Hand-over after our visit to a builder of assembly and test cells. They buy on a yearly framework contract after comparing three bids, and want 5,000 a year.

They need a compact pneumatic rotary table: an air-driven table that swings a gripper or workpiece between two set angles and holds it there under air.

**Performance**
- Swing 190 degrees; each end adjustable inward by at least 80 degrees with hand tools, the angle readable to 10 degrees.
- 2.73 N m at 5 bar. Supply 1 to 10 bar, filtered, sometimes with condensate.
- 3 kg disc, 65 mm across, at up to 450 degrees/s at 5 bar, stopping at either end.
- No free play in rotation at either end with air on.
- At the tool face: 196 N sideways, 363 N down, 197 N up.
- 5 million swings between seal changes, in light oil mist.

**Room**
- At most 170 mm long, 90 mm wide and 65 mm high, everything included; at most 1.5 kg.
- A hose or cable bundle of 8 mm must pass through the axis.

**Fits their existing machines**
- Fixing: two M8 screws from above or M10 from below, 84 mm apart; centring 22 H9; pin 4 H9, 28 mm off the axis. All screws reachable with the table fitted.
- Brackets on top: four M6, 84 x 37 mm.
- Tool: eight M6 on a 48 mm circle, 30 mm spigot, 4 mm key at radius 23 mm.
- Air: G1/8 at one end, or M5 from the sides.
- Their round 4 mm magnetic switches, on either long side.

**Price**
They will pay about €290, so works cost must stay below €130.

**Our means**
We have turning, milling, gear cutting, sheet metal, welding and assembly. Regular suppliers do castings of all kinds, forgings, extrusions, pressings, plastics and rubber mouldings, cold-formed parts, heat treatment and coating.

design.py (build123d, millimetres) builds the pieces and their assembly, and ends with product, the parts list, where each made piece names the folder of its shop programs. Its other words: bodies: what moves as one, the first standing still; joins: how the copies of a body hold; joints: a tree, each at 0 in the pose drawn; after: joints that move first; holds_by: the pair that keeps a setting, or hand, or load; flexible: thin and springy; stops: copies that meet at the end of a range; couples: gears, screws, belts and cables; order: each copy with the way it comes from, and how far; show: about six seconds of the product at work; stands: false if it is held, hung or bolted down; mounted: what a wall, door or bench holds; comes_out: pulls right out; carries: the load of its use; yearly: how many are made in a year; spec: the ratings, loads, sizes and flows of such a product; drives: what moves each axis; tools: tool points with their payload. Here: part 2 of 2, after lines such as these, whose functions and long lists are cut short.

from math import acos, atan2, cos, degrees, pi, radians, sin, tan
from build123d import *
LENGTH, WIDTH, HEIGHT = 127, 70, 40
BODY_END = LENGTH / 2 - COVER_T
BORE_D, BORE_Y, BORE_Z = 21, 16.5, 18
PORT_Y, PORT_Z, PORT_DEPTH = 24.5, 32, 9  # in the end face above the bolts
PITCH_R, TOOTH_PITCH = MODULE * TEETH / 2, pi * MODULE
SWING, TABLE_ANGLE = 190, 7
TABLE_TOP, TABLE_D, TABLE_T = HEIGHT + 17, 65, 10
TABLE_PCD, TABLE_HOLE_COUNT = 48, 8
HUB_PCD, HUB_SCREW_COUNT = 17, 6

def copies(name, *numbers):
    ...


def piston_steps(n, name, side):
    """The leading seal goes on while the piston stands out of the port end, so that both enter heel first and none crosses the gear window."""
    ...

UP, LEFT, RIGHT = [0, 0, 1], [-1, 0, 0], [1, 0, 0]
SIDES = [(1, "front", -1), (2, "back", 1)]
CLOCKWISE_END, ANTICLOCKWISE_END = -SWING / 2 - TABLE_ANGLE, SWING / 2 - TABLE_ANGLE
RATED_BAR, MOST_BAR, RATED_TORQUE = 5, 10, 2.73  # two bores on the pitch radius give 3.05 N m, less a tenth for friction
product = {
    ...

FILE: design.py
    # Bores, piston seals and teeth are greased; the gaskets and the passage seal go in dry.
    # Screws go in with medium thread locker: covers 4 N m, table 2 N m, retainer 1.2 N m, plate 0.6 N m.
    "order": [
        {"put": ["Body-1"]},
        {"put": ["Lower bearing outer ring-1", "Lower bearing inner ring-1"], "from": UP, "travel": 45},  # pressed by its outer ring
        {"put": copies("Cover dowel", 1, 2), "from": LEFT, "travel": 10},
        {"put": copies("Cover dowel", 3, 4), "from": RIGHT, "travel": 10},
        *[step for piston_side in SIDES for step in piston_steps(*piston_side)],
        {"group": "shaft", "steps": [
            {"put": ["Pinion-1"]},
            {"put": ["Upper bearing outer ring-1", "Upper bearing inner ring-1"], "from": UP, "travel": 15},
            {"put": ["Table dowel-1"], "from": UP, "travel": 10}]},
        {"put": ["@shaft"], "from": UP, "travel": 45},
        {"put": ["Bearing retainer-1"], "from": UP, "travel": 15},
        {"put": copies("Retainer screw", 1, 2, 3, 4), "from": UP, "travel": 20},
        {"put": ["Table-1"], "from": UP, "travel": 15},
        {"put": copies("Table screw", *range(1, HUB_SCREW_COUNT + 1)), "from": UP, "travel": 25},
        {"group": "far cover", "steps": [
            {"put": ["End cover-1"]},
            {"put": ["Passage seal-1"], "from": LEFT, "travel": 10},
            {"put": ["Passage plate-1"], "from": LEFT, "travel": 10},
            {"put": copies("Plate screw", 1, 2), "from": LEFT, "travel": 15},
            {"put": ["End gasket-1"], "from": LEFT, "travel": 10}]},
        {"put": ["@far cover"], "from": RIGHT, "travel": 15},
        {"put": copies("Cover screw", 5, 6, 7, 8), "from": RIGHT, "travel": 25},
        {"group": "near cover", "steps": [
            {"put": ["Port cover-1"]},
            {"put": copies("Port gasket", 1, 2), "from": RIGHT, "travel": 10}]},
        {"put": ["@near cover"], "from": LEFT, "travel": 15},
        {"put": copies("Cover screw", 1, 2, 3, 4), "from": LEFT, "travel": 25},
        *[step for n, name, side in SIDES for step in (
            {"group": f"{name} stop", "steps": [{"put": [f"Adjusting bolt-{n}"]}, {"put": [f"Cushion pad-{n}"], "from": RIGHT, "travel": 10}]},
            {"put": [f"@{name} stop"], "from": LEFT, "travel": 20},
            {"put": [f"Seal washer-{n}", f"Seal washer lip-{n}"], "from": LEFT, "travel": 30},
            {"put": [f"Lock nut-{n}"], "from": LEFT, "travel": 30},
            {"put": [f"Port plug-{n}", f"Plug gasket-{n}"], "from": [0, side, 0], "travel": 10})],
    ],
    "show": [
        {"move": {"table": ANTICLOCKWISE_END}, "seconds": 0.9},
        {"move": {"table": CLOCKWISE_END}, "seconds": 1.4},
        {"move": {"table": ANTICLOCKWISE_END}, "seconds": 1.4},
        {"move": {"table": CLOCKWISE_END}, "seconds": 1.4},
        {"move": {"table": 0}, "seconds": 0.9},
    ],
    "carries": [{"on": ["Table-1"], "newtons": 363}],
    "stands": False,
    "mounted": ["Body-1"],
    "spec": {
        "size": [None, None, TABLE_TOP],
        "grams": 1290,
        "mates": [["Table-1", f"PCD {TABLE_PCD}"], ["Table-1", "M6"], ["Body-1", "M6"], ["Body-1", "M10"], ["Port cover-1", "G1/8"]],
        "work": [{"drive": "table", "by": "fluid", "out": "table", "travel": SWING, "newtons": 1000 * RATED_TORQUE,
                  "rated": round(2 * pi * BORE_D ** 2 / 4 * RATED_BAR / 10 * PITCH_R)}],
        "loads": [{"on": "Table-1", "newtons": 196, "way": [0, 1, 0], "at": [0, 0, TABLE_TOP]},
                  {"on": "Table-1", "newtons": 197, "way": UP},
                  {"joint": "table", "newton_metres": RATED_TORQUE * MOST_BAR / RATED_BAR},
                  {"in": "Body-1", "bar": MOST_BAR}],
        "flows": [{"of": "air", "bar": MOST_BAR, "in": [2 - LENGTH / 2, side * PORT_Y, PORT_Z], "out": [BODY_END - 5, -side * BORE_Y, BORE_Z], "bore": 2.5}
                  for _, _, side in SIDES],
    },
}
